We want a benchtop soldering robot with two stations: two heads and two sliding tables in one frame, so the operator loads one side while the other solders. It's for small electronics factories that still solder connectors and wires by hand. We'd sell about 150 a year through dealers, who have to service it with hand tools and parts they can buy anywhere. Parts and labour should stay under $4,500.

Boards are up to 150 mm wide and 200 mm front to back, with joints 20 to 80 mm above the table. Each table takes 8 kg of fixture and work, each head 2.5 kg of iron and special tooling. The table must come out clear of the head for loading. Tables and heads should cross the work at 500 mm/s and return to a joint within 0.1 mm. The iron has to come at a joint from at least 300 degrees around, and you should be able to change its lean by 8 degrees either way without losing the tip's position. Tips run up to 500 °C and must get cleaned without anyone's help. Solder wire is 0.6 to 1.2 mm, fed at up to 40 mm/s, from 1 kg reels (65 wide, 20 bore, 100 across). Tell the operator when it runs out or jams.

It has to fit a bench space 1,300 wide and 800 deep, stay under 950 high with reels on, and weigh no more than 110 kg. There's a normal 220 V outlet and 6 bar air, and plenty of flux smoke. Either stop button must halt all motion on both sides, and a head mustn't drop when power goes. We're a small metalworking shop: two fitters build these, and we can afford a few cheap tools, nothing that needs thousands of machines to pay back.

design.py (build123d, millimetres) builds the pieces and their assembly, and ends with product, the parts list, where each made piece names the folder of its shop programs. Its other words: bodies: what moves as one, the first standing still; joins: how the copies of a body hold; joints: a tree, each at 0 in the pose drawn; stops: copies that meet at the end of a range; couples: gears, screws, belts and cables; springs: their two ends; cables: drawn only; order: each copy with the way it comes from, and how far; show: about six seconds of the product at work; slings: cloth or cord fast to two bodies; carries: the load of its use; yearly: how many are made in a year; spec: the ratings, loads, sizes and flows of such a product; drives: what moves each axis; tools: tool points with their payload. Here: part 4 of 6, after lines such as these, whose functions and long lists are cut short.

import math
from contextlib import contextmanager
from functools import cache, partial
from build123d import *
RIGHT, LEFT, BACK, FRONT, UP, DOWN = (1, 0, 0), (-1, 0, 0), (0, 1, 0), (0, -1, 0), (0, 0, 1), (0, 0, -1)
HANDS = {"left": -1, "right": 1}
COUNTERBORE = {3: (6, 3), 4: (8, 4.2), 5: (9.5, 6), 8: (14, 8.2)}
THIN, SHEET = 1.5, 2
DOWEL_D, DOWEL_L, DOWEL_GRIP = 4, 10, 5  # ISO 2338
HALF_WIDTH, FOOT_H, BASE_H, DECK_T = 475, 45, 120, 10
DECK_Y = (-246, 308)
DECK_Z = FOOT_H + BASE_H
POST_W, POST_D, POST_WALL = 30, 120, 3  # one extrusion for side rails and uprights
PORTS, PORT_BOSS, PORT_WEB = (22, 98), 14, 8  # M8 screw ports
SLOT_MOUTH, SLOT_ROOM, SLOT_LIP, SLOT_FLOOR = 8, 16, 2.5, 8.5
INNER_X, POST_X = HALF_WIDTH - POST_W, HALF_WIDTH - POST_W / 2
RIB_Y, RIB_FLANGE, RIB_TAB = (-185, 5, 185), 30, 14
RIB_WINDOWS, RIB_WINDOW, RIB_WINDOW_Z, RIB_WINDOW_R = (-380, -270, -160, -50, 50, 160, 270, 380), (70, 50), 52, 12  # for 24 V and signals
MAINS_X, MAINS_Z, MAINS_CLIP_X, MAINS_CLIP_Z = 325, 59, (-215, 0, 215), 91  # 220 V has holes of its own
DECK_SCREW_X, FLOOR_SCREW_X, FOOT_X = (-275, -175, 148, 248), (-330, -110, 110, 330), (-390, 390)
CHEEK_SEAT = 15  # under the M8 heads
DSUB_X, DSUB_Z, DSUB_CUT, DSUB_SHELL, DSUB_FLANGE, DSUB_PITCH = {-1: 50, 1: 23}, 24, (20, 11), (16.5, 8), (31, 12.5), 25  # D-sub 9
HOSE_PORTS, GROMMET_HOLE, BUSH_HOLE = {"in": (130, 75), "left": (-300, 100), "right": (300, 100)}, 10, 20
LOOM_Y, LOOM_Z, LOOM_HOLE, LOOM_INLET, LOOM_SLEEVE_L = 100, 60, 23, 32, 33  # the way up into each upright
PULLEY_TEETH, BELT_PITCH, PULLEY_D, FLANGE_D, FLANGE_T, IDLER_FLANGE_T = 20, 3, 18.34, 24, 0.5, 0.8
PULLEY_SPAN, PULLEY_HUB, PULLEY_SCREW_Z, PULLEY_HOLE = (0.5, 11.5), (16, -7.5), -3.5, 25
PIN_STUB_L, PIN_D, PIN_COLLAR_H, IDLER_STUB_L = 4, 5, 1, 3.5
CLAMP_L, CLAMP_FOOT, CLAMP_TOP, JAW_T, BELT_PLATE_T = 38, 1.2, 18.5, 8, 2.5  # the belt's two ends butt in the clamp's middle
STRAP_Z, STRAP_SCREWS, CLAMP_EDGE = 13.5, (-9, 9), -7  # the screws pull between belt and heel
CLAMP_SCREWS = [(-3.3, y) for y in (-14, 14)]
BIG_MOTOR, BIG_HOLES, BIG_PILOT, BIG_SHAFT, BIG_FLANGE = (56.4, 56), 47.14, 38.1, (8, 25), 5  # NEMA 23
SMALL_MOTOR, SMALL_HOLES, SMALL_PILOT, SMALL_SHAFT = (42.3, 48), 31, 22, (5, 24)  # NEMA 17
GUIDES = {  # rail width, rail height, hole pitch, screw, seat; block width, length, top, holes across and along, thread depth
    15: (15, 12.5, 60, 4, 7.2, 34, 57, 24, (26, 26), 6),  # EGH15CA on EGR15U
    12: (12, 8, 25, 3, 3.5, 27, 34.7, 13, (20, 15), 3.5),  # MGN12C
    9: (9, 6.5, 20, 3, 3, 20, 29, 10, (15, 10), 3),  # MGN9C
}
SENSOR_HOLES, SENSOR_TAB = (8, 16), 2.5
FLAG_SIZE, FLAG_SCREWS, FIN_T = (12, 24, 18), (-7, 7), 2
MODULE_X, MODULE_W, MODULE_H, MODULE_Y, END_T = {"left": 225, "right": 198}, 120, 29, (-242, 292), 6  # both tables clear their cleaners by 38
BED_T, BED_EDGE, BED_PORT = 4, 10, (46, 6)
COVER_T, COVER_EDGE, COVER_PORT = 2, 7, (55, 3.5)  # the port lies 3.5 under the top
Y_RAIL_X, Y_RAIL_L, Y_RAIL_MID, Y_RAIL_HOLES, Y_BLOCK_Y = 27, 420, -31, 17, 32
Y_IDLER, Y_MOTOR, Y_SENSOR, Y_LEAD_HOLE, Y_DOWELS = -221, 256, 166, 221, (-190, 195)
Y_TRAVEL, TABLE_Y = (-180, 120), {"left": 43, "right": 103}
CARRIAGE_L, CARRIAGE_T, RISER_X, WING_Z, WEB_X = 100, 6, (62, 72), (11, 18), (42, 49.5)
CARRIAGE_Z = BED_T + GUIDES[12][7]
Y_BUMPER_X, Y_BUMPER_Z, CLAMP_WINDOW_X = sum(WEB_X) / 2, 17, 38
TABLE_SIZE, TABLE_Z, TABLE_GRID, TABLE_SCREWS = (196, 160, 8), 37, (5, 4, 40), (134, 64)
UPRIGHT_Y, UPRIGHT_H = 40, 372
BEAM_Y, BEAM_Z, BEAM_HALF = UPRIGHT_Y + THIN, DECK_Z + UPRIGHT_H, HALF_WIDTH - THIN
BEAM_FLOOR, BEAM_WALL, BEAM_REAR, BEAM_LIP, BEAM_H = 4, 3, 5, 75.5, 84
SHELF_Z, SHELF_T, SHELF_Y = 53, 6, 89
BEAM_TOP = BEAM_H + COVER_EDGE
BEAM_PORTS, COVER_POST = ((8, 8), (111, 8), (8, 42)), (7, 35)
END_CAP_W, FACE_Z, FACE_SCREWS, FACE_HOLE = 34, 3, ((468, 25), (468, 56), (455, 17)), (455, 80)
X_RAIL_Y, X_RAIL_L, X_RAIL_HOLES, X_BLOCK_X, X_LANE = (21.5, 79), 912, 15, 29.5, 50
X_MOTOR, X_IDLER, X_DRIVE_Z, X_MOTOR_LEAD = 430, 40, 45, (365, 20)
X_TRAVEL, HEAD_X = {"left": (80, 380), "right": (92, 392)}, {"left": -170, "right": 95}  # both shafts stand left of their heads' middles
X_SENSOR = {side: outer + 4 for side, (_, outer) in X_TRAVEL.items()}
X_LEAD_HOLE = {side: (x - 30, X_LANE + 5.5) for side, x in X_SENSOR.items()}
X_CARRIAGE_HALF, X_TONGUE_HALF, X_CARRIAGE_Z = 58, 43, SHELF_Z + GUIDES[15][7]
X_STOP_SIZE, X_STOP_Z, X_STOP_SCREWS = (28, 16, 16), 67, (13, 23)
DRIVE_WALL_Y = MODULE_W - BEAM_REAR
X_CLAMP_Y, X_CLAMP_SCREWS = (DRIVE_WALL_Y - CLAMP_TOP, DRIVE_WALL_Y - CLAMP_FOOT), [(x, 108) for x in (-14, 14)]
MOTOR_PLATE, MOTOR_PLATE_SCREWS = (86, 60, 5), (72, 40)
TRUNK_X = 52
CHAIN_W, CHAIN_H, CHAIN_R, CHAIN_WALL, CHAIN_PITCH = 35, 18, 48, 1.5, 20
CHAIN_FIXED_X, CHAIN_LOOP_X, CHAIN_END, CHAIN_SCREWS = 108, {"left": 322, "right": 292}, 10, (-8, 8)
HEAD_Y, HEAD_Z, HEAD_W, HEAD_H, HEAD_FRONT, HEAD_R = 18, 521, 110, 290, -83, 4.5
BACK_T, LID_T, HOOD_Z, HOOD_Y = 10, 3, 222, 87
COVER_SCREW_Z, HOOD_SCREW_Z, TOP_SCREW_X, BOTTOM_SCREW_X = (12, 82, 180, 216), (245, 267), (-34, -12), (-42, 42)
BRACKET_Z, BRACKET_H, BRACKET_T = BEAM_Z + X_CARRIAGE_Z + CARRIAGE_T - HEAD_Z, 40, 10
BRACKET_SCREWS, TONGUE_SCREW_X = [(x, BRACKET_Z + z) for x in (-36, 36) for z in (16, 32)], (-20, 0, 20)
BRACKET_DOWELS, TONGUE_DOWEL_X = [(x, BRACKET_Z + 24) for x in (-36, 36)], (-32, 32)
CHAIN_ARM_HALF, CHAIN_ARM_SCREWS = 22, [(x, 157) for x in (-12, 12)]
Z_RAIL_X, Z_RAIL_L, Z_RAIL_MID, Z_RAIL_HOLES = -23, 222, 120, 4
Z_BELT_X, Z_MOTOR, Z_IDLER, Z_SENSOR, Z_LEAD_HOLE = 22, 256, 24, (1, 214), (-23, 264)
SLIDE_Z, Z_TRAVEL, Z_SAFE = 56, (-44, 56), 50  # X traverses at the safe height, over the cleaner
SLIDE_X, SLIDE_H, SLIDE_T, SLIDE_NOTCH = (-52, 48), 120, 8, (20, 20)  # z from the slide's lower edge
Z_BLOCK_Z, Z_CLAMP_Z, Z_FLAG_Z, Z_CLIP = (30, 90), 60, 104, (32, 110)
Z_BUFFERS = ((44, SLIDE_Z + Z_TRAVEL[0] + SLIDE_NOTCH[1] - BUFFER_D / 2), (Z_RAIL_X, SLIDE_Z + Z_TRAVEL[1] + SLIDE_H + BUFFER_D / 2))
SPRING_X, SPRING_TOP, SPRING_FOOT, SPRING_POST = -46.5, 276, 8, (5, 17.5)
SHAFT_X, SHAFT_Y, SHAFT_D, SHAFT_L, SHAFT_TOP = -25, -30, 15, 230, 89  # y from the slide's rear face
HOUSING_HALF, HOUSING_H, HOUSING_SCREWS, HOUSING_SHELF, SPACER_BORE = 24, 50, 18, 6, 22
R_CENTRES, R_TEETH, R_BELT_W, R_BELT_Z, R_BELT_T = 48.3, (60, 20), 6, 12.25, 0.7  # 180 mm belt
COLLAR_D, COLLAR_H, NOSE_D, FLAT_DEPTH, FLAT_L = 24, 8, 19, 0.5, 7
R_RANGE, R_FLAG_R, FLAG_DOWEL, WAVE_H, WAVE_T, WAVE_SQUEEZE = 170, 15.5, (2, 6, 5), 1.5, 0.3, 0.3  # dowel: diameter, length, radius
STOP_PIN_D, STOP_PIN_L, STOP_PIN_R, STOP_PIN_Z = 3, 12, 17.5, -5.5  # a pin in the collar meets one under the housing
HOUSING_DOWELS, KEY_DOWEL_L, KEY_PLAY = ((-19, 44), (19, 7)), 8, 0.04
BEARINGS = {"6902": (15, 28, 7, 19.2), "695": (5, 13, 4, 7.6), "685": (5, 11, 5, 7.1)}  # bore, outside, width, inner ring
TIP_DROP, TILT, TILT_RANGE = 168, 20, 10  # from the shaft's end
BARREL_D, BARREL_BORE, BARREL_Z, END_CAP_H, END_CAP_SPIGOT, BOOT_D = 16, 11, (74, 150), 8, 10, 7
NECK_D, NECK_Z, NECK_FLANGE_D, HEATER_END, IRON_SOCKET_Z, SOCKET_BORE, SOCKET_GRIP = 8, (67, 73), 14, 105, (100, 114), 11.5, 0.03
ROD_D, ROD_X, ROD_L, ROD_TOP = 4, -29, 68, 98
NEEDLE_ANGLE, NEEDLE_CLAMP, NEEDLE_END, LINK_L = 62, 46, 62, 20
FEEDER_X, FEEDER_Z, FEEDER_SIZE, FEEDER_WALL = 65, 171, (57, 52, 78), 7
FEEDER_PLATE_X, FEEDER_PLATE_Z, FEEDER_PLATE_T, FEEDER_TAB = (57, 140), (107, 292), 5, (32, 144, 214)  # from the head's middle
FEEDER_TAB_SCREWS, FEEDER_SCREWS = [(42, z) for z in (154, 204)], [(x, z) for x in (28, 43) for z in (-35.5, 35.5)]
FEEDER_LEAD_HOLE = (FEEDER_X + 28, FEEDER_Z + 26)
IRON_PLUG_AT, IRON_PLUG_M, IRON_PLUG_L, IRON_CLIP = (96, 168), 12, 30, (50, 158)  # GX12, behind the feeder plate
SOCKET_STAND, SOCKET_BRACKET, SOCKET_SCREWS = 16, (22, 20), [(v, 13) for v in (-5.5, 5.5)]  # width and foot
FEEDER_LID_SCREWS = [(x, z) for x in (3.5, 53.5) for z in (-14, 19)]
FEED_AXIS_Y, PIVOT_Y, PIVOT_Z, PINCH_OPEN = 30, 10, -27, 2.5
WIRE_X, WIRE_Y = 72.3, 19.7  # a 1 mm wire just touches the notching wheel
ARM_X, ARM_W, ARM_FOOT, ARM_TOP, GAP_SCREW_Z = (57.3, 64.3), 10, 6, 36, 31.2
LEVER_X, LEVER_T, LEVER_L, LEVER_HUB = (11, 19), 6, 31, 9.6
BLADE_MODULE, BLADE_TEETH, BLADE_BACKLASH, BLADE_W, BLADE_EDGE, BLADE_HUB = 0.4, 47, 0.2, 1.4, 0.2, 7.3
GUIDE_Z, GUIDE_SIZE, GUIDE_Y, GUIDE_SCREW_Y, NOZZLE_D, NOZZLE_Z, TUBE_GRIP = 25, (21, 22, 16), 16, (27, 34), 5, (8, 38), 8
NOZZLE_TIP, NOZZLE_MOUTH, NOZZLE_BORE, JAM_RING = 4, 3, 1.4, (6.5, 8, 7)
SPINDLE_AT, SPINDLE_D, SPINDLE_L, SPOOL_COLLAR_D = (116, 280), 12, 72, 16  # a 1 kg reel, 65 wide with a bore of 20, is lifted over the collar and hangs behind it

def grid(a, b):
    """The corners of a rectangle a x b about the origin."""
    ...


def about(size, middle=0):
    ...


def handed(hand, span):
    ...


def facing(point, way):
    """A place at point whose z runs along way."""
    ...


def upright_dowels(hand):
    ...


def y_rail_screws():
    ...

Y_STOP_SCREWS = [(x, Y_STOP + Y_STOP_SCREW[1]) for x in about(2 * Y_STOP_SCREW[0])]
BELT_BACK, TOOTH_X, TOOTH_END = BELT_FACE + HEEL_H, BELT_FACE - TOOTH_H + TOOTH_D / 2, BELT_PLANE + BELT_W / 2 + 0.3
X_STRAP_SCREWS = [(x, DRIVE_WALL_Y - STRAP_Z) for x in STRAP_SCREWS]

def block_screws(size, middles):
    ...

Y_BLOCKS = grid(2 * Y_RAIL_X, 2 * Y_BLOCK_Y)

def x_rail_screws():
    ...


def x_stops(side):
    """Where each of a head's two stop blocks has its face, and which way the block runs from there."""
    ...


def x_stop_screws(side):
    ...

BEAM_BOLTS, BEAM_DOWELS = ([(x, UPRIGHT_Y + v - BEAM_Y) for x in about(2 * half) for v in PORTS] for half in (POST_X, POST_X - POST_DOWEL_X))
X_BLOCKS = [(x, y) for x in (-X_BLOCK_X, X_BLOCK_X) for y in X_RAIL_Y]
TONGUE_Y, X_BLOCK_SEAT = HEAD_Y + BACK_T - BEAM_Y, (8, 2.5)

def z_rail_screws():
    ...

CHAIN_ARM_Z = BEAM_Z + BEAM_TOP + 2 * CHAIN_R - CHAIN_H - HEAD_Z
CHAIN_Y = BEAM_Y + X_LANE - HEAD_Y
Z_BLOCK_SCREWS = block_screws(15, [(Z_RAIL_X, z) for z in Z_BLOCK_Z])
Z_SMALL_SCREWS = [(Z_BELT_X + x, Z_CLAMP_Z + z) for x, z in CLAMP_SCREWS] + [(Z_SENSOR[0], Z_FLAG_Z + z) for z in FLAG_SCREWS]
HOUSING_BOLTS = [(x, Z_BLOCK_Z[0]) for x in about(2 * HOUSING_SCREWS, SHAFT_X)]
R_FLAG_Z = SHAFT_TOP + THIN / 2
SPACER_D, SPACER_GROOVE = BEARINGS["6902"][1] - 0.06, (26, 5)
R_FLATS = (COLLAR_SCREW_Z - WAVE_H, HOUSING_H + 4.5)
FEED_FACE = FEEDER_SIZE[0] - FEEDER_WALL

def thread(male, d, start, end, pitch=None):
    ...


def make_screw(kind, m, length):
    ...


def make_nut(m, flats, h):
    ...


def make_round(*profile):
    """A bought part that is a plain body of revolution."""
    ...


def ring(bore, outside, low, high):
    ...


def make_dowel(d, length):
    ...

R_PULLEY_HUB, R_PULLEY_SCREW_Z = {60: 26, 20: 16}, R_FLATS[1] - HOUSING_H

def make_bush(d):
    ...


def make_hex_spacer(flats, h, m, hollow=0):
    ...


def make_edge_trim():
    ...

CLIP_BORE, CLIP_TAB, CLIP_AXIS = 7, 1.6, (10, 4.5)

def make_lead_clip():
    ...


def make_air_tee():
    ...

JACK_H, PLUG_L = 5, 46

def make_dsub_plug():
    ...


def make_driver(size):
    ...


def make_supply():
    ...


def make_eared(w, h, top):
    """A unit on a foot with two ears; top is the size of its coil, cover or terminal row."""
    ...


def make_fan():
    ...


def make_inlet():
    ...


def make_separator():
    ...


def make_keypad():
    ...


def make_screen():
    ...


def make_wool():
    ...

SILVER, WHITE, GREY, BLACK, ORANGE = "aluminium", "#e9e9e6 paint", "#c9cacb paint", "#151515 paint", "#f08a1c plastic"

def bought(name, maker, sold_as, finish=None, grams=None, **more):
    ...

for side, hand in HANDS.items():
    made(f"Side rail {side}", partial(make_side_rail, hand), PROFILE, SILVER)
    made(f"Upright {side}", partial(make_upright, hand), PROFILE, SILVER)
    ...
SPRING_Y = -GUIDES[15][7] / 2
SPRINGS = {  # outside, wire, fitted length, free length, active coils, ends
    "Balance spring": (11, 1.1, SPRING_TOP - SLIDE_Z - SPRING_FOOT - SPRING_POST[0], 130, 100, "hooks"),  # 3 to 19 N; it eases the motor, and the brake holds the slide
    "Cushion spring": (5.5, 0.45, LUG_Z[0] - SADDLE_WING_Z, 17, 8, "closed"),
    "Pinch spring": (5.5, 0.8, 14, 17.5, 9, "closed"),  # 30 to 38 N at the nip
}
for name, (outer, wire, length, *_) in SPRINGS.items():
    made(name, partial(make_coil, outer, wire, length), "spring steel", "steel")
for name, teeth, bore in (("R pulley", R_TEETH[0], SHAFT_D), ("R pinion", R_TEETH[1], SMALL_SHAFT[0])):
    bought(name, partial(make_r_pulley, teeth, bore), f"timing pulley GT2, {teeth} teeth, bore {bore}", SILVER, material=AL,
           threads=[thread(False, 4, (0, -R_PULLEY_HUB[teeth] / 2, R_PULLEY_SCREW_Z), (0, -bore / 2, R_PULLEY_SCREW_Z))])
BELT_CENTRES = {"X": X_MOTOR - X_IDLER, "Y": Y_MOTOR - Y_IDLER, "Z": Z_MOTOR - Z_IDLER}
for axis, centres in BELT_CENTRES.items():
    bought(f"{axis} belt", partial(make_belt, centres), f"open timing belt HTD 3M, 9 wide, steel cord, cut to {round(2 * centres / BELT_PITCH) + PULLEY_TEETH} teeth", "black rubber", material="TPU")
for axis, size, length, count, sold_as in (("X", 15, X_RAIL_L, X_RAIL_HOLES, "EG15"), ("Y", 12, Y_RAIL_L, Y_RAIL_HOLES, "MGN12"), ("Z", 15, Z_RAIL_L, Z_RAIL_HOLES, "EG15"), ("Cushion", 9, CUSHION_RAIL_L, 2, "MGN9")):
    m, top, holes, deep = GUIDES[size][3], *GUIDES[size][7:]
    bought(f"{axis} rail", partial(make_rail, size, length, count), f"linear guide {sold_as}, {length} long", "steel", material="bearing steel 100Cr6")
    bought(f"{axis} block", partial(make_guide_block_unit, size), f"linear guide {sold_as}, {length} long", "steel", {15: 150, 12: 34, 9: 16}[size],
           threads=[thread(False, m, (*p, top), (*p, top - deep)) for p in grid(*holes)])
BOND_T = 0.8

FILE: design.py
bought("Plug", make_dsub_plug, "D-sub 9 moulded plug with thumb screws", ORANGE, 18, threads=[thread(True, 3, (x, 0, JACK_H), (x, 0, JACK_H - 3.4)) for x in about(DSUB_PITCH)])
bought("Driver large", partial(make_driver, "large"), "stepper driver DM542, 24 V 4.2 A", "#202022 paint", 280)
bought("Driver small", partial(make_driver, "small"), "stepper driver DM422, 24 V 2.2 A", "#202022 paint", 110)
bought("Supply", make_supply, "power supply 220 V to 24 V 14.6 A 350 W, enclosed, with mounting brackets", SILVER, 790)
bought("Valve", partial(make_eared, 22, 27, (22, 28, 26)), "solenoid valve 2/2, 24 V 3 W, push-in fittings", SILVER, 130)
bought("Stop relay", partial(make_eared, 36, 28, (28, 36, 36)), "power relay 24 V, 2 poles, 25 A, on its socket", "#404448 plastic", 120)
bought("Terminal block", partial(make_eared, 30, 16, (14, 54, 6)), "covered terminal block, 6 ways, 250 V 15 A", "black plastic", 60)
bought("Earth bar", partial(make_eared, 12, 8, (8, 54, 8)), "brass earth bar, 6 screw terminals", "brass", material="brass C360")
bought("Fuse block", partial(make_eared, 24, 16, (18, 50, 14)), "covered blade fuse block 32 V, 4 ways: 10 A, 2 A, 1 A, 1 A", "black plastic", 55)
bought("Fan", make_fan, "fan 80 x 25, 24 V 2 W", "black plastic", 75)
bought("Mains inlet", make_inlet, "mains inlet IEC C14 with filter and 6.3 A fuse, 250 V", "black plastic", 70)
bought("Water separator", make_separator, "air filter regulator 0.3 to 0.6 MPa with bracket", SILVER, 220)
bought("Grommet", partial(make_round, (7, -1.5), (14, -1.5), (14, 0), (GROMMET_HOLE, 0), (GROMMET_HOLE, SHEET), (14, SHEET), (14, SHEET + 1.5), (7, SHEET + 1.5)), "grommet 7 x 10", "black rubber", material="rubber")
for name, d in (("Cable bush", GROMMET_HOLE), ("Loom bush", BUSH_HOLE), ("Beam bush", LOOM_HOLE), ("Inlet bush", LOOM_INLET)):
    bought(name, partial(make_bush, d), f"ribbed push-in rubber bush for a {d} mm hole", "black rubber", material="rubber")
bought("Loom sleeve", ring(LOOM_HOLE - 2, LOOM_HOLE + 0.4, -LOOM_SLEEVE_L, 0), f"rubber sleeve for a {LOOM_HOLE} mm hole, {LOOM_SLEEVE_L} long", "black rubber", material="rubber CR")
bought("Edge trim", make_edge_trim, "grommet strip for 2 mm sheet", "black rubber", material="rubber")
bought("Cover post", partial(make_hex_spacer, *COVER_POST, 4), "hexagon spacer 7 x 35, M4 male end", "brass", material="brass C360", threads=[thread(True, 4, (0, 0, 0), (0, 0, -6))])
bought("Lead clip", make_lead_clip, "P-clip 7 mm, nylon", "white plastic", material="PA6")
bought("Air tee", make_air_tee, "push-in tee, 6 mm to 2 x 4 mm tube", "black plastic", 6)
NOZZLE_GRIP, (JAM_BORE, JAM_D, JAM_H) = NOZZLE_D - 0.08, JAM_RING
bought("Jam bush", partial(make_round, (NOZZLE_GRIP, 0), (9, 0), (9, 1), (JAM_BORE, 1), (JAM_BORE, 4), (NOZZLE_GRIP, 4)), "nylon shoulder bush, 5 mm bore", "white plastic", material="PA6")
bought("Jam ring", ring(JAM_BORE, JAM_D, 0, JAM_H), "bare copper ferrule with a solder tag", "copper", material="copper")
bought("Return lug", ring(NOZZLE_GRIP, 9, 0, 0.5), "push-on ring terminal for a 5 mm pin", "brass", material="brass C260")
bought("Wire sensor", partial(make_round, (NOZZLE_GRIP, -4), (9, -4), (9, 6), (3, 6), (2, 5), (2, 0), (NOZZLE_GRIP, 0)), "inductive ring sensor 24 V NPN, 2 mm bore, nylon housing with a 5 mm socket", "#c8cacc plastic", 4, material="PA6")

bought("Iron socket", partial(make_round, (0, -11), (IRON_PLUG_M, -11), (IRON_PLUG_M, 0), (15, 0), (15, 2), (IRON_PLUG_M, 2), (IRON_PLUG_M, 7), (0, 7)), "panel socket GX12, 5 pins, 125 V 5 A", "chrome", 6,
       threads=[thread(True, IRON_PLUG_M, (0, 0, 0), (0, 0, -11)), thread(True, IRON_PLUG_M, (0, 0, 2), (0, 0, 7))])
bought("Iron socket nut", partial(make_nut, IRON_PLUG_M, 15, 2.5), "panel nut M12x1", "steel", 2, threads=[thread(False, IRON_PLUG_M, (0, 0, 0), (0, 0, 2.5))])
bought("Iron plug", partial(make_round, (IRON_PLUG_M, 2.5), (15, 2.5), (15, 11), (12, 12), (12, 22), (8, IRON_PLUG_L), (0, IRON_PLUG_L), (0, 7), (IRON_PLUG_M, 7)), "cable plug GX12, 5 pins, with cord grip", "black plastic", 9,
       threads=[thread(False, IRON_PLUG_M, (0, 0, 2.5), (0, 0, 7))])
bought("Heater socket", partial(make_round, (5, IRON_SOCKET_Z[0]), *[(SOCKET_BORE + SOCKET_GRIP, z) for z in IRON_SOCKET_Z], (0, IRON_SOCKET_Z[1]), (0, HEATER_END), (5, HEATER_END)),
       "ceramic five-pin heater socket with spring sleeve", "steel", 3)
bought("Drawer knob", partial(make_round, (0, -6), (4, -6), (4, 0), (8, 0), (8, 7), (16, 9), (16, 13, 1.5), (0, 13)), "pull knob 16, M4 stud", "black plastic", 5, threads=[thread(True, 4, (0, 0, 0), (0, 0, -6))])
bought("Heater", partial(make_round, (5.1, 24), (8.8, 24), (8.8, 44), (12, 44), (12, 52), (14.5, 52), (14.5, 56), (12, 56), (12, 61), (5, 61), (5, HEATER_END), (0, HEATER_END), (0, 43), (5.1, 43)),
       "high-frequency heater 48 V 150 W with thermocouple, earth and five-pin plug", "stainless steel", 28, material="stainless steel 304",
       threads=[thread(True, 12, (0, 0, 52), (0, 0, 44)), thread(True, 12, (0, 0, 56), (0, 0, 61))])
bought("Sleeve nut", partial(make_round, (8.2, 19), (10.6, 19), (10.6, 40), (16, 41), (17, 42), (17, 51), (12, 51), (12, 43), (9.2, 43), (9.2, 20), (8.2, 20)), "tip sleeve with nut M12x1", "stainless steel", 12,
       material="stainless steel 304", threads=[thread(False, 12, (0, 0, 51), (0, 0, 43))])
bought("Tip", partial(make_round, (0, 0), (1.2, 0), (8, 12), (8, 20), (9, 20), (9, 24), (5, 24), (5, 42), (0, 42)), "soldering tip, iron-plated copper, 1.2 mm", "blackened steel", material="copper")
bought("Boot", partial(make_round, (5, -8), (BOOT_D - 0.4, -8), (BOOT_D + 0.5, -5), (BOOT_D, -5), (BOOT_D + 0.5, -2), (BOOT_D, -2), (BOOT_D, 0), (9, 0), (6.5, 16), (5, 16)), "ribbed strain relief boot for 5 mm lead", "black rubber", material="silicone")
bought("Needle", partial(make_round, (1.3, 4), (1.9, 4), (1.9, 22), (ROD_D, 27), (ROD_D, NEEDLE_END), (3, NEEDLE_END), (3, 52), (1.3, 52)), "solder feed needle for wire to 1.2, on its PTFE tube", "stainless steel", material="stainless steel 304")
bought("Hose union", partial(make_round, (4, 0), (8, 0), (8, 2), (10, 2), (10, 8), (8.5, 9), (8.5, 15), (10, 16), (10, 22), (8, 22), (8, 24), (4, 24)), "push-in union for 4 mm tube", "chrome", 7)
bought("Wire wool", make_wool, "brass wire wool", "brass", 25)
bought("Keypad", make_keypad, "silicone keypad, 31 keys", "#e6e8ea plastic", 32, material="silicone")
bought("Screen", make_screen, "colour LCD module 3.2 inch, 3.3 V", "#5f82a8 plastic", 30)
bought("Cable tie", ring(13.8, 16, -2, 2), "cable tie", "white plastic", material="PA6")

SCREW_STANDARD = {"Cap": "ISO4762 M{}x{}", "Button": "ISO7380 M{}x{}", "Sunk": "ISO10642 M{}x{}", "Set": "ISO4026 M{}x{}", "Tapping": "TAPPING {}x{}", "Thumb": "knurled thumb screw M{}x{}"}


# ================================================================ where each copy goes, in the order of assembly
# Set screws, stop screws and all screws on moving links go in with medium threadlocker
PLACES, BODIES, JOINS, JOINTS, STOPS, COUPLES, DRIVES, COILS, TOOLS = {}, {"frame": []}, [], [], [], [], [], [], []
ORDER = [[]]  # the open groups, innermost last


class Site:
    """A frame on one body, in which pieces are placed."""

    def __init__(self, place=Location(), body="frame"):
        self.place, self.body = place, body

    def at(self, place=Location(), body=None):
        return Site(self.place * place, body or self.body)

    def point(self, p=(0, 0, 0)):
        return [round(v, 3) for v in (self.place * Pos(*p)).position]

    def way(self, v):
        return [round(c, 5) for c in (self.place * Pos(*v)).position - self.place.position]

    def copy(self, name, place=Location()):
        PLACES.setdefault(name, []).append(self.place * place)
        BODIES.setdefault(self.body, []).append(f"{name}-{len(PLACES[name])}")
        return BODIES[self.body][-1]

    def step(self, copies, side=UP, travel=80, **how):
        ORDER[-1].append({"put": copies, **(how or ({"from": self.way(side), "travel": travel} if ORDER[-1] else {}))})
        return copies

    def fit(self, name, side=UP, place=Location(), travel=80, **how):
        return self.step([self.copy(name, place)], side, travel, **how)[0]

    def several(self, name, side, places, travel=80):
        return self.step([self.copy(name, place) for place in places], side, travel)

    def screws(self, kind, m, length, spots, way):
        """Screws whose heads bear at spots and whose shanks point along way."""
        name, out = f"{kind} screw {'' if kind == 'Tapping' else 'M'}{m}x{length}", -Vector(way)
        more = {"grams": 2, "threads": [thread(True, m, (0, 0, 0), (0, 0, -length))]} if kind == "Thumb" else {}
        bought(name, partial(make_screw, kind, m, length), SCREW_STANDARD[kind].format(m, length), "stainless steel", **more)
        return self.several(name, out, [facing(p, out) for p in spots], length + 6)

    def pressed(self, name, spots, way, into, side=None):
        for copy in self.several(name, side or way, [facing(p, way) for p in spots], 20):
            JOINS.append([copy, into, "press"])

    def dowels(self, spots, way, into, grip=DOWEL_GRIP, d=DOWEL_D, length=DOWEL_L):
        """Pressed so deep into a face from which they stand out along way."""
        bought(name := f"Dowel {d}x{length}", partial(make_dowel, d, length), f"ISO2338 {d}x{length}", "steel")
        self.pressed(name, [Vector(p) - Vector(way) * grip for p in spots], way, into)

    def joint(self, name, kind, moves, axis, at=(0, 0, 0), **more):
        JOINTS.append({"name": name, "type": kind, "on": self.body, "moves": moves, "at": self.point(at), "axis": self.way(axis), **more})
        return self.at(body=moves)

    @contextmanager
    def bench(self, name, side=UP, travel=150, **how):
        """What is fitted inside is built aside, and then put in as one."""
        ORDER.append([])
        yield
        steps = ORDER.pop()
        ORDER[-1].append({"group": name, "steps": steps})
        ORDER[-1].append({"put": [f"@{name}"], **(how or ({"from": self.way(side), "travel": travel} if len(ORDER[-1]) > 1 else {}))})


def on_wall(point, out, along):
    """A place whose z stands out of a wall and whose y runs along it."""
    return Plane(origin=point, x_dir=Vector(along).cross(Vector(out)), z_dir=out).location


def lifted(spots, z):
    return [(*p, z) for p in spots]


def at_depth(spots, y):
    return [(x, y, z) for x, z in spots]


def stop(joint, at, a, b):
    STOPS.append({"joint": joint, "at": at, "between": [a, b]})


def bearing(size, z, side, inner, outer, seat):
    rings = inner.step([inner.copy(f"Bearing {size} inner", Pos(0, 0, z)), outer.copy(f"Bearing {size} outer", Pos(0, 0, z))], side, 30)
    JOINS.append([rings[1], seat, "press"])
    return rings[0]


def clamp_rings(pin, size):
    top = PIN_COLLAR_H + 2 * BEARINGS[size][2]
    pin.fit("Washer M3", UP, Pos(0, 0, top), 10)
    pin.screws("Button", 3, 6, [(0, 0, top + 0.5)], DOWN)


def motor(site, rotor, size, side=DOWN, travel=80, brake=False):
    names = ("Brake motor", "Brake rotor") if brake else ("Motor", "Rotor")
    return site.step([site.copy(f"{names[0]} {size}"), rotor.copy(f"{names[1]} {size}")], side, travel)


def sensor(site, length=8):
    site.fit("Home sensor", travel=30)
    site.screws("Button", 3, length, [(0, -y, SENSOR_TAB) for y in SENSOR_HOLES], DOWN)


def belt_drive(site, name, plate, depth, plug_turn=0, **idler_way):
    """Motor with its pulley at the site's origin, behind the wall, and the idler down its -y."""
    rotor = site.joint(f"{name} motor", "hinge", f"{name} rotor", UP)
    with site.bench(f"{name} motor", DOWN, 90):
        parts = motor(site.at(Pos(0, 0, -depth) * Rot(0, 0, plug_turn)), rotor.at(Pos(0, 0, -depth)), 57, brake=name[-1] == "Z")
        if plate:
            site.fit("Motor plate", UP, Pos(0, 0, -depth) * Rot(0, 0, 90))
            site.screws("Sunk", 4, 10, lifted(grid(BIG_HOLES, BIG_HOLES), MOTOR_PLATE[2] - depth), DOWN)
        pulley = rotor.fit("Pulley", travel=40)
        rotor.screws("Set", 4, 4, [(0, FLAT_DEPTH - BIG_SHAFT[0] / 2 - 4, PULLEY_SCREW_Z)], BACK)
    if plate:
        site.screws("Cap", 4, 10, lifted(grid(*MOTOR_PLATE_SCREWS[::-1]), -depth), UP)
    else:
        site.screws("Cap", 4, 16, lifted(grid(BIG_HOLES, BIG_HOLES), DECK_T - depth), DOWN)
    end = site.at(Pos(0, -BELT_CENTRES[name[-1]], 0))
    wheel = end.joint(f"{name} idler", "hinge", f"{name} idler wheel", UP)
    width = BEARINGS["695"][2]
    with end.bench(f"{name} idler", UP, 40, **idler_way):
        idler = wheel.fit("Idler")
        for z in (width, 0):
            bearing("695", PIN_COLLAR_H + z, DOWN, end, wheel, idler)
        end.fit("Idler pin", DOWN, travel=30)
        clamp_rings(end, "695")
    wall = depth - MOTOR_PLATE[2] * plate
    end.fit("Washer M3", DOWN, Pos(0, 0, -wall - 0.5), 10)
    end.screws("Cap", 3, wall + 2 + plate, [(0, 0, -wall - 0.5)], UP)
    return parts, pulley, idler


def lay_belt(site, name, turn=0):
    """An open length, threaded round pulley and idler; the motor is shifted to tension it once its ends are clamped."""
    return site.fit(f"{name[-1]} belt", place=Pos(0, -BELT_CENTRES[name[-1]] / 2, 0) * Rot(0, 0, turn), in_place="threaded")


def clamp_belt(site, name):
    """The toothed clamp comes down between the runs and sideways into the belt's teeth; the plate closes it."""
    clamp = site.fit(f"{name[-1]} belt clamp", path=[site.way((-1.5, 0, 0)), site.way((0, 0, 40))])
    site.fit("Belt plate", place=Pos(BELT_BACK, 0, 0), path=[site.way((1, 0, 0)), site.way((0, 0, 40))])
    site.screws("Button", 3, 8, [(BELT_BACK + BELT_PLATE_T, y, STRAP_Z) for y in STRAP_SCREWS], LEFT)
    return clamp


def couple_belt(name, drive, belt, clamp, sense, speed, rated):
    parts, pulley, idler = drive
    COUPLES.append({"follows": f"{name} motor", "drive": name, "ratio": sense * 360 / (PULLEY_TEETH * BELT_PITCH), "between": [pulley, clamp], "belt": belt})
    COUPLES.append({"follows": f"{name} idler", "drive": f"{name} motor", "between": [idler, pulley], "belt": belt})
    DRIVES.append({"joint": name, "by": parts, "rated": rated, "peak": 130, "speed": speed, "brake": name[-1] == "Z"})  # peak: 1.26 N m on 9.55 mm; rated: what is left at full speed


BASE, BEAM = Site(Pos(0, 0, FOOT_H)), Site(Pos(0, BEAM_Y, BEAM_Z))


def build_frame():
    under_deck = BASE_H - DECK_T
    BASE.fit("Deck", place=Pos(0, 0, under_deck))
    for k, y in enumerate(RIB_Y):
        rib = BASE.at(Pos(0, y, 0))
        with rib.bench(f"rib {k + 1}", DOWN):
            copy = rib.fit("Rib")
            rib.pressed("Clinch nut M4", [(x, -RIB_FLANGE / 2, 2 * SHEET) for x in FLOOR_SCREW_X], UP, copy)
            if k != 1:
                rib.pressed("Clinch nut M8", [(x, -RIB_FLANGE / 2, 2 * SHEET) for x in FOOT_X], UP, copy)
            rib.pressed("Loom bush", [(x, 0, MAINS_Z) for x in about(2 * MAINS_X)], FRONT, copy)
            rib.step([rib.copy("Edge trim", Pos(x, 0, RIB_WINDOW_Z)) for x in RIB_WINDOWS], in_place="wound")
            if y == RIB_Y[-1]:
                rib.pressed("Clinch nut M3", [(x, 0, MAINS_CLIP_Z) for x in MAINS_CLIP_X], FRONT, copy)
                rib.several("Lead clip", BACK, [on_wall((x, SHEET, MAINS_CLIP_Z), BACK, RIGHT) for x in MAINS_CLIP_X], 40)
                rib.screws("Button", 3, 6, [(x, SHEET + CLIP_TAB, MAINS_CLIP_Z) for x in MAINS_CLIP_X], FRONT)
        rib.screws("Button", 5, 10, [(x, RIB_FLANGE / 2, under_deck - SHEET) for x in DECK_SCREW_X], UP)
    for side, hand in HANDS.items():
        post = BASE.at(Pos(hand * POST_X, 0, 0))
        rail = post.fit(f"Side rail {side}", (hand, 0, 0))
        BASE.pressed("Inlet bush", [(hand * INNER_X, LOOM_Y, LOOM_Z)], (-hand, 0, 0), rail)
        for v, way in zip(PORTS, (FRONT, BACK)):
            post.fit("Slot spacer", way, Pos(0, UPRIGHT_Y + v, BASE_H - SLOT_FLOOR), 330)
        BASE.screws("Button", 5, 10, [(hand * (INNER_X - SHEET), y + RIB_TAB, z) for y in RIB_Y for z in PORTS], (hand, 0, 0))
        post.fit("Cheek", FRONT)
        post.screws("Cap", 8, 30, [(0, DECK_Y[0] - CHEEK_SEAT, z) for z in PORTS], BACK)
        JOINS.append([post.fit("Loom sleeve", UP, Pos(0, LOOM_Y, BASE_H), 40), rail, "press"])
        with post.bench(f"{side} upright", UP, 80):
            upright = post.fit(f"Upright {side}", place=Pos(0, UPRIGHT_Y, BASE_H))
            post.dowels(upright_dowels(hand), DOWN, upright)
        seats = [(0, UPRIGHT_Y + v, BASE_H - SLOT_FLOOR - POST_WALL - BOND_T) for v in PORTS]
        post.several("Bonding washer", DOWN, [Pos(*p) for p in seats], BASE_H)
        post.screws("Cap", 8, 30, seats, UP)
        ORDER[-1][-1]["travel"] = BASE_H + 40
        post.at(Pos(0, 0, UPRIGHT_H)).dowels(upright_dowels(hand), UP, upright, DOWEL_L - BEAM_FLOOR)


def build_y_module(side, hand):
    name, module, y = f"{side} Y", Site(Pos(hand * MODULE_X[side], 0, DECK_Z)), TABLE_Y[side]
    floor, span = module.at(Pos(0, 0, BED_T)), [end - y for end in Y_TRAVEL]
    table = module.at(Pos(0, y, 0)).joint(name, "slide", f"{side} table", BACK, (0, 0, CARRIAGE_Z), range=span)
    module.dowels([(0, v, 0) for v in Y_DOWELS], UP, "Deck-1", DOWEL_L - BED_T)
    bed = module.fit("Y bed")
    floor.pressed("Cable bush", [(0, Y_LEAD_HOLE, 0)], UP, bed)
    floor.several("Y rail", UP, [Pos(x, Y_RAIL_MID, 0) for x in (-Y_RAIL_X, Y_RAIL_X)])
    floor.screws("Cap", 3, 16, lifted(y_rail_screws(), GUIDES[12][4]), DOWN)
    table.several("Y block", BACK, [Pos(*p, BED_T) for p in Y_BLOCKS], 320)
    sensor(floor.at(Pos(0, Y_SENSOR, 0)), 6)
    drive_site = floor.at(Pos(0, Y_MOTOR, 0))
    drive = belt_drive(drive_site, name, False, BED_T + DECK_T)
    belt = lay_belt(drive_site, name)
    couple_belt(name, drive, belt, clamp_belt(table.at(Pos(0, 0, BED_T)), name), 1, 600, 70)
    with table.bench(f"{name} carriage"):
        table.fit("Y carriage")
        bumpers = [table.several("Bumper", way, [facing((x, v, Y_BUMPER_Z), way) for x in about(2 * Y_BUMPER_X)], 20) for v, way in zip(about(CARRIAGE_L), (FRONT, BACK))]
    table.screws("Cap", 3, 6, lifted(block_screws(12, Y_BLOCKS), CARRIAGE_Z + CARRIAGE_T - COUNTERBORE[3][1]), DOWN)
    table.screws("Cap", 3, 8, lifted(CLAMP_SCREWS, CARRIAGE_Z + CARRIAGE_T - COUNTERBORE[3][1]), DOWN)
    rear_stop = module.fit("Y stop")
    module.screws("Cap", 5, 25, lifted(Y_STOP_SCREWS, CARRIAGE_Z + CARRIAGE_T - COUNTERBORE[5][1]), DOWN)
    ends = [module.at(Pos(0, MODULE_Y[0], 0)), module.at(Pos(0, MODULE_Y[1], 0) * Rot(0, 0, 180))]
    plates = [end.fit("Y end plate", FRONT) for end in ends]
    for end in ends:
        end.screws("Cap", 4, 12, [(x, -END_T, BED_PORT[1]) for x in about(2 * BED_PORT[0])], BACK)
    module.fit("Y cover", UP, Pos(0, 0, MODULE_H))
    for end in ends:
        end.screws("Button", 3, 12, [(x, -END_T, MODULE_H - COVER_PORT[1]) for x in about(2 * COVER_PORT[0])], BACK)
    plate = table.fit("Table", UP, Pos(0, 0, TABLE_Z))
    table.screws("Cap", 4, 12, lifted(grid(*TABLE_SCREWS), TABLE_Z + TABLE_SIZE[2] - COUNTERBORE[4][1]), DOWN)
    stop(name, span[0], bumpers[0][0], plates[0])
    stop(name, span[1], bumpers[1][0], rear_stop)
    TOOLS.append({"on": plate, "at": table.point((0, 0, TABLE_Z + TABLE_SIZE[2])), "payload_kg": 8})


def head_site(side):
    return Site(Pos(HEAD_X[side], HEAD_Y, HEAD_Z), f"{side} head")


def build_beam():
    shelf = BEAM.at(Pos(0, 0, SHELF_Z))
    beam = BEAM.fit("Beam")
    BEAM.several("Bonding washer", UP, [Pos(*p, BEAM_FLOOR) for p in BEAM_BOLTS], BEAM_H + 10)
    BEAM.screws("Cap", 8, 20, lifted(BEAM_BOLTS, BEAM_FLOOR + BOND_T), DOWN)
    ORDER[-1][-1]["travel"] = BEAM_H + 30
    for hand in (-1, 1):
        JOINS.append([BEAM.fit("Beam bush", place=Pos(hand * POST_X, LOOM_Y - BEAM_Y, BEAM_FLOOR), path=[[0, 0, 8], [40 * hand, 0, 0]]), beam, "press"])
    BEAM.pressed("Cable bush", [(h * X_MOTOR_LEAD[0], y, X_MOTOR_LEAD[1]) for h in (-1, 1) for y in (SHELF_Y, MODULE_W)], BACK, beam)
    shelf.pressed("Cable bush", [(HANDS[side] * x, y, 0) for side, (x, y) in X_LEAD_HOLE.items()], UP, beam)
    shelf.pressed("Loom bush", [(h * TRUNK_X, X_LANE, 0) for h in (-1, 1)], UP, beam)
    shelf.fit("Washer M4", UP, Pos(0, X_LANE, 0))
    shelf.fit("Cover post", UP, Pos(0, X_LANE, 0.8))
    BEAM.fit("Beam face", FRONT)
    BEAM.screws("Button", 3, 5, [(h * x, -THIN, z) for h in (-1, 1) for x, z in FACE_SCREWS], BACK)
    shelf.several("X rail", UP, [Pos(0, y, 0) * Rot(0, 0, 90) for y in X_RAIL_Y])
    shelf.screws("Cap", 4, 12, lifted(x_rail_screws(), GUIDES[15][4]), DOWN)
    for side, hand in HANDS.items():
        name, x, outward = f"{side} X", HEAD_X[side], (hand, 0, 0)
        span = [end - x for end in handed(hand, X_TRAVEL[side])]
        carriage = BEAM.at(Pos(x, 0, X_CARRIAGE_Z)).joint(name, "slide", f"{side} head", RIGHT, (0, X_LANE, 0), range=span, after={f"{side} Z": Z_SAFE})  # Z need only rise near the cleaner
        carriage.several("X block", outward, [Pos(*p, -GUIDES[15][7]) * Rot(0, 0, 90) for p in X_BLOCKS], 560 - abs(x))
        sensor(shelf.at(on_wall((hand * X_SENSOR[side], X_LANE, 0), UP, outward)))
        bumpers = []
        for u, way in x_stops(side):
            block_site = BEAM.at(on_wall((u, DRIVE_WALL_Y, X_STOP_Z), FRONT, (0, 0, way)))
            with BEAM.bench(f"{name} stop {len(bumpers) + 1}", UP, 60):
                block_site.fit("X stop")
                bumpers.append(block_site.fit("X bumper", LEFT, facing((0, 0, X_STOP_SIZE[2] / 2), LEFT), 20))
        BEAM.screws("Sunk", 4, 12, x_stop_screws(side), FRONT)
        drive_site = BEAM.at(on_wall((hand * X_MOTOR, DRIVE_WALL_Y, X_DRIVE_Z), FRONT, outward))
        drive = belt_drive(drive_site, name, True, BEAM_REAR + MOTOR_PLATE[2], path=[[0, -6, 0], [hand * 60, 0, 0], [0, 0, 80]])
        with carriage.bench(f"{name} carriage"):
            plate = carriage.fit("X carriage")
            clamp = carriage.fit("X belt clamp", DOWN, Pos(0, 0, -X_CARRIAGE_Z))
            carriage.fit("Belt jaw", DOWN, on_wall((0, DRIVE_WALL_Y, X_DRIVE_Z - X_CARRIAGE_Z), FRONT, LEFT))
            carriage.fit("Home flag", DOWN, Pos(0, X_LANE, 0) * Rot(0, 0, 90))
            carriage.screws("Cap", 3, 8, lifted(X_CLAMP_SCREWS + [(u, X_LANE) for u in FLAG_SCREWS], CARRIAGE_T - COUNTERBORE[3][1]), DOWN)
            carriage.screws("Cap", 3, 30, lifted(X_STRAP_SCREWS, CARRIAGE_T - COUNTERBORE[3][1]), DOWN)  # left slack until the belt's ends are in
            carriage.dowels([(u, TONGUE_Y + BRACKET_T / 2, CARRIAGE_T) for u in TONGUE_DOWEL_X], UP, plate)
            bracket = head_site(side).fit("Head bracket")
            carriage.screws("Cap", 4, 16, [(u, TONGUE_Y + BRACKET_T / 2, 0) for u in TONGUE_SCREW_X], UP)
            head_site(side).dowels(at_depth(BRACKET_DOWELS, BACK_T), FRONT, bracket)
        carriage.screws("Button", 4, 8, lifted(block_screws(15, X_BLOCKS), CARRIAGE_T - X_BLOCK_SEAT[1]), DOWN)
        couple_belt(name, drive, lay_belt(drive_site, name, 180 * (hand > 0)), clamp, -1, 600, 70)
        for end, bumper in zip(span, bumpers):
            stop(name, end, clamp, bumper)
    with BEAM.bench("beam cover"):
        cover = BEAM.fit("Beam cover", place=Pos(0, MODULE_W / 2, BEAM_TOP))
        BEAM.pressed("Clinch nut M3", [(h * CHAIN_FIXED_X, X_LANE + y, BEAM_TOP - COVER_T) for h in (-1, 1) for y in CHAIN_SCREWS], DOWN, cover)
        BEAM.pressed("Loom bush", [(h * TRUNK_X, X_LANE, BEAM_TOP) for h in (-1, 1)], UP, cover)
    for side, hand in HANDS.items():
        end = BEAM.at(Pos(hand * BEAM_HALF, 0, 0))
        end.fit(f"Beam end {side}", (hand, 0, 0))
        end.screws("Button", 4, 8, [(hand * THIN, *p) for p in BEAM_PORTS], (-hand, 0, 0))
        end.screws("Button", 3, 8, [(hand * THIN, y, BEAM_TOP - COVER_PORT[1]) for y in about(2 * COVER_PORT[0], MODULE_W / 2)], (-hand, 0, 0))


def slide_site(side):
    return head_site(side).at(Pos(0, -GUIDES[15][7], SLIDE_Z), f"{side} slide")


def build_r_unit(side):
    name, slide = f"{side} R", slide_site(side)
    housing = slide.at(Pos(SHAFT_X, SHAFT_Y, 0))
    shaft = housing.joint(name, "hinge", f"{side} shaft", UP, range=[-R_RANGE, R_RANGE])
    top = housing.at(Pos(R_CENTRES, 0, HOUSING_H))
    rotor = top.joint(f"{name} motor", "hinge", f"{name} rotor", UP)
    with housing.bench(f"{name} unit", FRONT):
        seat = housing.fit("R housing")
        housing.fit("R spacer", UP, Pos(0, 0, HOUSING_H / 2))
        housing.screws("Set", 4, 8, [(0, -SPACER_GROOVE[0] / 2 - 8, HOUSING_H / 2)], BACK)
        rings = [bearing("6902", z, way, shaft, housing, seat) for z, way in ((0, DOWN), (HOUSING_H - BEARINGS["6902"][2], UP))]
        spindle = shaft.fit("R shaft", DOWN, travel=120)
        JOINS.extend([inner, spindle, "press"] for inner in rings)  # a push fit on the h6 shaft, between collar and pulley
        shaft.fit("Wave spring", DOWN, Pos(0, 0, -WAVE_H - WAVE_SQUEEZE / 2), 160)  # takes the play out of both bearings
        with shaft.bench(f"{name} collar", DOWN, 160):
            collar = shaft.fit("R collar", place=Pos(0, 0, -WAVE_H))
            shaft.dowels([(0, COLLAR_D / 2, STOP_PIN_Z)], BACK, collar, (COLLAR_D - SHAFT_D) / 2 - 0.3, STOP_PIN_D, STOP_PIN_L)
            turning_pin = JOINS[-1][0]
        pulley = shaft.fit("R pulley", UP, Pos(0, 0, HOUSING_H))
        shaft.screws("Set", 4, 5, [(0, FLAT_DEPTH - SHAFT_D / 2 - 5, z) for z in R_FLATS], BACK)
        housing.dowels([(0, -STOP_PIN_R, 0)], DOWN, seat, STOP_PIN_L + STOP_PIN_Z - STOP_PIN_D / 2, STOP_PIN_D, STOP_PIN_L)
        fixed_pin = JOINS[-1][0]
        parts = motor(top.at(Pos(0, 0, -HOUSING_SHELF)), rotor.at(Pos(0, 0, -HOUSING_SHELF)), 42)
        top.screws("Cap", 3, 10, lifted(grid(SMALL_HOLES, SMALL_HOLES), 0), DOWN)
        pinion = rotor.fit("R pinion")
        rotor.screws("Set", 4, 5, [(0, FLAT_DEPTH - SMALL_SHAFT[0] / 2 - 5, R_PULLEY_SCREW_Z)], BACK)
        belt = housing.fit("R belt", place=Pos(0, 0, HOUSING_H), in_place="wound")
        shaft.dowels([(0, -FLAG_DOWEL[2], SHAFT_TOP)], UP, spindle, FLAG_DOWEL[1] - THIN, *FLAG_DOWEL[:2])
        shaft.fit("R flag", UP, Pos(0, 0, SHAFT_TOP))
        shaft.screws("Button", 5, 10, [(0, 0, SHAFT_TOP + THIN)], DOWN)
    slide.screws("Cap", 5, 45, at_depth(HOUSING_BOLTS, 2 * SHAFT_Y + SLIDE_T + COUNTERBORE[5][1]), BACK)
    COUPLES.append({"follows": f"{name} motor", "drive": name, "ratio": R_TEETH[0] / R_TEETH[1], "between": [pinion, pulley], "belt": belt})
    for end in (-R_RANGE, R_RANGE):
        stop(name, end, turning_pin, fixed_pin)
    DRIVES.append({"joint": name, "by": parts, "rated": 1, "peak": 1.5, "speed": 300})
    return spindle


def spring(name, site, place, start, end, **how):
    copy, coil = site.fit(name, place=place, **how), site.at(place)
    COILS.append({"copy": copy, "from": [start, coil.point()], "to": [end, coil.point((0, 0, SPRINGS[name][2]))]})
    return copy


def feeder_site(side):
    return head_site(side).at(Pos(HANDS[side] * FEEDER_X, BACK_T - FEEDER_SIZE[1], FEEDER_Z))


def iron_socket(side):
    hand = HANDS[side]
    return head_site(side).at(on_wall((hand * IRON_PLUG_AT[0], BACK_T + FEEDER_PLATE_T + SOCKET_STAND, IRON_PLUG_AT[1]), (hand, 0, 0), BACK))

def build_feeder(side, hand):
    name, head, feeder, outward, inward = f"{side} feed", head_site(side), feeder_site(side), (hand, 0, 0), (-hand, 0, 0)
    w, d, _ = FEEDER_SIZE
    axis = lambda x, y: Plane(origin=(hand * x, y, 0), x_dir=BACK, z_dir=outward).location
    wheels, arm_x, on_flat = ARM_X[1] + PIN_COLLAR_H, hand * sum(ARM_X) / 2, PIVOT_Y - PIN_D / 2 + FLAT_DEPTH - 5
    rotor = feeder.joint(name, "hinge", f"{name} wheel", RIGHT, (hand * WIRE_X, FEED_AXIS_Y, 0))
    arm = feeder.joint(f"{side} pinch", "hinge", f"{side} pinch arm", RIGHT, (arm_x, PIVOT_Y, PIVOT_Z), range=[0, PINCH_OPEN])
    roller = arm.joint(f"{side} roller", "hinge", f"{side} roller wheel", RIGHT, (hand * WIRE_X, PIVOT_Y, 0))
    flip = Rot(0, 0, 180 * (hand < 0))
    with head.bench(f"{name}er", BACK):
        frame = feeder.fit(f"Feeder frame {side}")
        parts = motor(feeder.at(axis(FEED_FACE, FEED_AXIS_Y)), rotor.at(axis(FEED_FACE, FEED_AXIS_Y)), 42, DOWN, 100)
        feeder.screws("Sunk", 3, 10, [(hand * w, FEED_AXIS_Y + y, z) for y, z in grid(SMALL_HOLES, SMALL_HOLES)], inward)
        drive = rotor.at(axis(wheels, FEED_AXIS_Y))
        with drive.bench(f"{name} wheel", UP, 40):
            wheel = drive.fit("Notching wheel")
            drive_gear = drive.fit("Feed gear", DOWN, travel=30)
        drive.screws("Set", 3, 4, [(0, FLAT_DEPTH - SMALL_SHAFT[0] / 2 - 4, -BLADE_HUB / 2)], BACK)
        arm.fit("Release lever", FRONT, Pos(hand * sum(LEVER_X) / 2, PIVOT_Y, PIVOT_Z))
        stub, spin = arm.at(axis(ARM_X[1], PIVOT_Y)), roller.at(axis(wheels, PIVOT_Y))
        swung_open = {"at": feeder.point((arm_x, PIVOT_Y, PIVOT_Z)), "axis": RIGHT, "angle": PINCH_OPEN}
        with arm.bench(f"{side} pinch arm", turn=swung_open, path=[[90 * hand, 0, 0]]):
            lever_arm = arm.fit("Pinch arm", place=Pos(arm_x, PIVOT_Y, 0))
            arm.fit("Pivot shaft", inward, on_wall((hand * ARM_X[1], PIVOT_Y, PIVOT_Z), inward, BACK), 20)
            arm.screws("Set", 3, 5, [(arm_x, on_flat, PIVOT_Z)], BACK)
            pin = stub.fit("Roller pin", travel=20)
            with spin.bench(f"{side} roller", UP, 30):
                groove = spin.fit("Pinch roller")
                roller_gear = spin.fit("Feed gear", DOWN, travel=30)
                for z, way in ((0, DOWN), (BEARINGS["685"][2], UP)):
                    bearing("685", z, way, stub.at(Pos(0, 0, PIN_COLLAR_H)), spin, groove)
            clamp_rings(stub, "685")
        arm.screws("Set", 3, 5, [(hand * sum(LEVER_X) / 2, on_flat, PIVOT_Z)], BACK)
        lever = f"Release lever-{len(PLACES['Release lever'])}"
        JOINS.extend([[drive_gear, wheel, "press"], [roller_gear, groove, "press"], [pin, lever_arm, "press"]])
        guides = feeder.several("Guide block", outward, [Pos(hand * w, 0, z) * Rot(0, 180 * (hand < 0), 0) for z in (GUIDE_Z, -GUIDE_Z)])
        feeder.screws("Cap", 3, 25, [(hand * (w + GUIDE_SIZE[0] - COUNTERBORE[3][1]), y, z) for y in GUIDE_SCREW_Y for z in (GUIDE_Z, -GUIDE_Z)], inward)
        on_wire = lambda z: Pos(hand * WIRE_X, WIRE_Y, z)
        with feeder.bench(f"{side} jam ring", outward, 30):  # wire that buckles before the outlet touches both ring and nozzle
            jam_bush = feeder.fit("Jam bush", place=on_wire(GUIDE_SIZE[2] / 2 - GUIDE_Z))
            jam_ring = feeder.fit("Jam ring", UP, on_wire(GUIDE_SIZE[2] / 2 - GUIDE_Z + 1), 15)
        nozzles = [feeder.fit("Wire nozzle", way, facing((hand * WIRE_X, WIRE_Y, 0), way)) for way in (UP, DOWN)]
        lug, wire_sensor = feeder.fit("Return lug", DOWN, on_wire(-GUIDE_Z - GUIDE_SIZE[2] / 2 - 2), 15), feeder.fit("Wire sensor", UP, on_wire(NOZZLE_Z[1]), 15)
        JOINS.extend([*pair, "press"] for pair in ((jam_ring, jam_bush), (jam_bush, nozzles[1]), (lug, nozzles[1]), (wire_sensor, nozzles[0])))
        feeder.screws("Thumb", 3, 6, [(hand * (WIRE_X + NOZZLE_D / 2 + 6), WIRE_Y, z) for z in (GUIDE_Z, -GUIDE_Z)], inward)
        with arm.bench(f"{side} gap screw", FRONT, 22):
            gap_screw = arm.screws("Cap", 3, 16, [(arm_x, GUIDE_Y - 16, GAP_SCREW_Z)], BACK)[0]
            arm.fit("Nut M3", BACK, facing((arm_x, PIVOT_Y - ARM_W / 2, GAP_SCREW_Z), FRONT), 16)
        seat = PIVOT_Y - ARM_W / 2 - SPRINGS["Pinch spring"][2]
        spring("Pinch spring", feeder, facing((arm_x, seat, GUIDE_Z), BACK), feeder.body, arm.body, side=FRONT)
        feeder.screws("Cap", 3, 30, [(arm_x, seat, GUIDE_Z)], BACK)
        feeder.fit("Feeder lid", FRONT, Pos(0, -SHEET / 2, 0) * flip)
        feeder.screws("Button", 3, 6, [(hand * x, -SHEET, z) for x, z in FEEDER_LID_SCREWS], BACK)
        plate = head.fit("Feeder plate", BACK, Pos(0, BACK_T + FEEDER_PLATE_T / 2, 0) * flip)
        head.pressed("Cable bush", [(hand * FEEDER_LEAD_HOLE[0], BACK_T + FEEDER_PLATE_T, FEEDER_LEAD_HOLE[1])], BACK, plate)
        feeder.screws("Cap", 3, 12, [(hand * x, d + FEEDER_PLATE_T, z) for x, z in FEEDER_SCREWS], FRONT)
        socket = iron_socket(side)
        socket.fit("Socket bracket", BACK, travel=30)
        socket.screws("Button", 3, 6, [(v, SHEET - SOCKET_STAND, -u) for v, u in SOCKET_SCREWS], FRONT)
        socket.fit("Iron socket", travel=30)
        socket.fit("Iron socket nut", DOWN, Pos(0, 0, -SHEET - 2.5), 15)
        socket.fit("Iron plug", travel=20)
        clip = head.at(on_wall((hand * IRON_CLIP[0], BACK_T + FEEDER_PLATE_T, IRON_CLIP[1]), BACK, RIGHT))
        clip.fit("Lead clip", travel=20)
        clip.screws("Button", 3, 6, [(0, 0, CLIP_TAB)], DOWN)
        spindle = head.at(facing((hand * SPINDLE_AT[0], BACK_T, SPINDLE_AT[1]), FRONT))
        spindle.fit("Spool spindle")
        spindle.screws("Cap", 5, 16, [(0, 0, -FEEDER_PLATE_T)], UP)
        spindle.fit("Spool collar", UP, Pos(0, 0, SPINDLE_L))
        spindle.screws("Cap", 5, 16, [(0, 0, SPINDLE_L + 5)], DOWN)
    head.screws("Cap", 4, 12, [(hand * x, BACK_T + FEEDER_PLATE_T, z) for x, z in FEEDER_TAB_SCREWS], FRONT)
    stop(f"{side} pinch", 0, gap_screw, guides[0])
    stop(f"{side} pinch", PINCH_OPEN, lever, frame)
    COUPLES.append({"follows": f"{side} roller", "drive": name, "ratio": -1, "between": [roller_gear, drive_gear]})
    DRIVES.append({"joint": name, "by": parts, "rated": 0.35, "peak": 0.5, "speed": 300})  # 50 mm of wire a second


def build_head(side, hand):
    name, head = f"{side} Z", head_site(side)
    slide = slide_site(side)
    head.joint(name, "slide", slide.body, UP, (Z_RAIL_X, -GUIDES[15][1], SLIDE_Z + SLIDE_H / 2), range=list(Z_TRAVEL))
    upright = lambda x, z: on_wall((x, 0, z), FRONT, UP)
    with head.bench(f"{side} head", FRONT, 250):
        plate = head.fit("Back plate")
        head.pressed("Loom bush", at_depth([Z_LEAD_HOLE], 0), FRONT, plate)
        head.fit("Z rail", FRONT, upright(Z_RAIL_X, Z_RAIL_MID))
        head.screws("Cap", 4, 16, at_depth(z_rail_screws(), -GUIDES[15][4]), BACK)
        head.at(body=slide.body).several("Z block", DOWN, [upright(Z_RAIL_X, SLIDE_Z + z) for z in Z_BLOCK_Z], 220)
        sensor(head.at(upright(*Z_SENSOR)))
        buffers = head.several("Buffer", FRONT, [upright(*p) for p in Z_BUFFERS])
        head.fit("Spring post", FRONT, upright(SPRING_X, SPRING_TOP))
        drive_site = head.at(upright(Z_BELT_X, Z_MOTOR))
        drive = belt_drive(drive_site, name, False, BACK_T, -90)
        belt = lay_belt(drive_site, name)
        couple_belt(name, drive, belt, clamp_belt(head.at(upright(Z_BELT_X, SLIDE_Z + Z_CLAMP_Z), slide.body), name), 1, 400, 85)
        with slide.bench(f"{side} slide", FRONT):
            carriage = slide.fit("Z slide")
            slide.fit("Home flag", BACK, upright(Z_SENSOR[0], Z_FLAG_Z))
            slide.screws("Cap", 3, 10, at_depth(Z_SMALL_SCREWS[2:], COUNTERBORE[3][1] - SLIDE_T), BACK)
            slide.dowels([(SHAFT_X + x, -SLIDE_T, z) for x, z in HOUSING_DOWELS], FRONT, carriage)
            slide.fit("Spring post", BACK, facing((SPRING_X, 0, SPRING_FOOT), BACK))
            sensor(slide.at(on_wall((SHAFT_X, -SLIDE_T, R_FLAG_Z), FRONT, LEFT)))
            slide.fit("Lead clip", FRONT, on_wall(*at_depth([Z_CLIP], -SLIDE_T), FRONT, UP))
            slide.screws("Button", 3, 8, at_depth([Z_CLIP], -SLIDE_T - CLIP_TAB), BACK)
        slide.screws("Cap", 4, 8, at_depth(Z_BLOCK_SCREWS, COUNTERBORE[4][1] - SLIDE_T), BACK)
        slide.screws("Cap", 3, 10, at_depth(Z_SMALL_SCREWS[:2], COUNTERBORE[3][1] - SLIDE_T), BACK)
        spindle = build_r_unit(side)
        spring("Balance spring", head, Pos(SPRING_X, SPRING_Y, SLIDE_Z + SPRING_FOOT + SPRING_POST[0] / 2), slide.body, head.body, side=LEFT)
        head.fit("Head bottom", DOWN, travel=120)
        head.screws("Button", 3, 8, [(x, BACK_T / 2, 0) for x in BOTTOM_SCREW_X], UP)
        head.fit("Head top", UP, Pos(0, 0, HEAD_H - LID_T))
        head.screws("Button", 3, 8, [(x, BACK_T / 2, HEAD_H) for x in TOP_SCREW_X], DOWN)
        with head.bench(f"{side} chain arm", BACK):
            head.pressed("Clinch nut M3", [(0, CHAIN_Y + y, CHAIN_ARM_Z - SHEET) for y in CHAIN_SCREWS], DOWN, head.fit("Chain arm"))
        head.screws("Button", 4, 10, at_depth(CHAIN_ARM_SCREWS, BACK_T + SHEET), FRONT)
        head.fit("Motor hood", BACK, travel=120)
        head.fit("Head cover", FRONT, travel=120)
        for h in (-1, 1):
            reached = [z for z in COVER_SCREW_Z + HOOD_SCREW_Z if h != hand or abs(z - FEEDER_Z) > FEEDER_SIZE[2] / 2]  # none stands behind the feeder
            head.screws("Button", 3, 6, [(h * HEAD_W / 2, BACK_T / 2, z) for z in reached], (-h, 0, 0))
        build_feeder(side, hand)
    head.screws("Cap", 5, 20, at_depth(BRACKET_SCREWS, BACK_T + BRACKET_T), FRONT)
    for end, buffer in zip(Z_TRAVEL, buffers):
        stop(name, end, carriage, buffer)
    chain = BEAM.at(Pos(hand * CHAIN_FIXED_X, X_LANE, BEAM_TOP) * Rot(0, 0, 180 * (hand < 0)))
    chain.fit(f"Drag chain {side}", in_place="threaded")  # laid on link by link, with its cables threaded through
    chain.screws("Button", 3, 6, [(0, y, CHAIN_WALL) for y in CHAIN_SCREWS], DOWN)
    head.screws("Button", 3, 6, [(0, CHAIN_Y + y, CHAIN_ARM_Z + CHAIN_WALL) for y in CHAIN_SCREWS], DOWN)
    build_iron(side, spindle)


def tip_site(side):
    return slide_site(side).at(Pos(SHAFT_X, SHAFT_Y, SHAFT_TOP - SHAFT_L - TIP_DROP), f"{side} shaft")


NEEDLE = Pos(0, 0, 3) * Rot(0, -NEEDLE_ANGLE, 0)  # aimed just above the tip's end
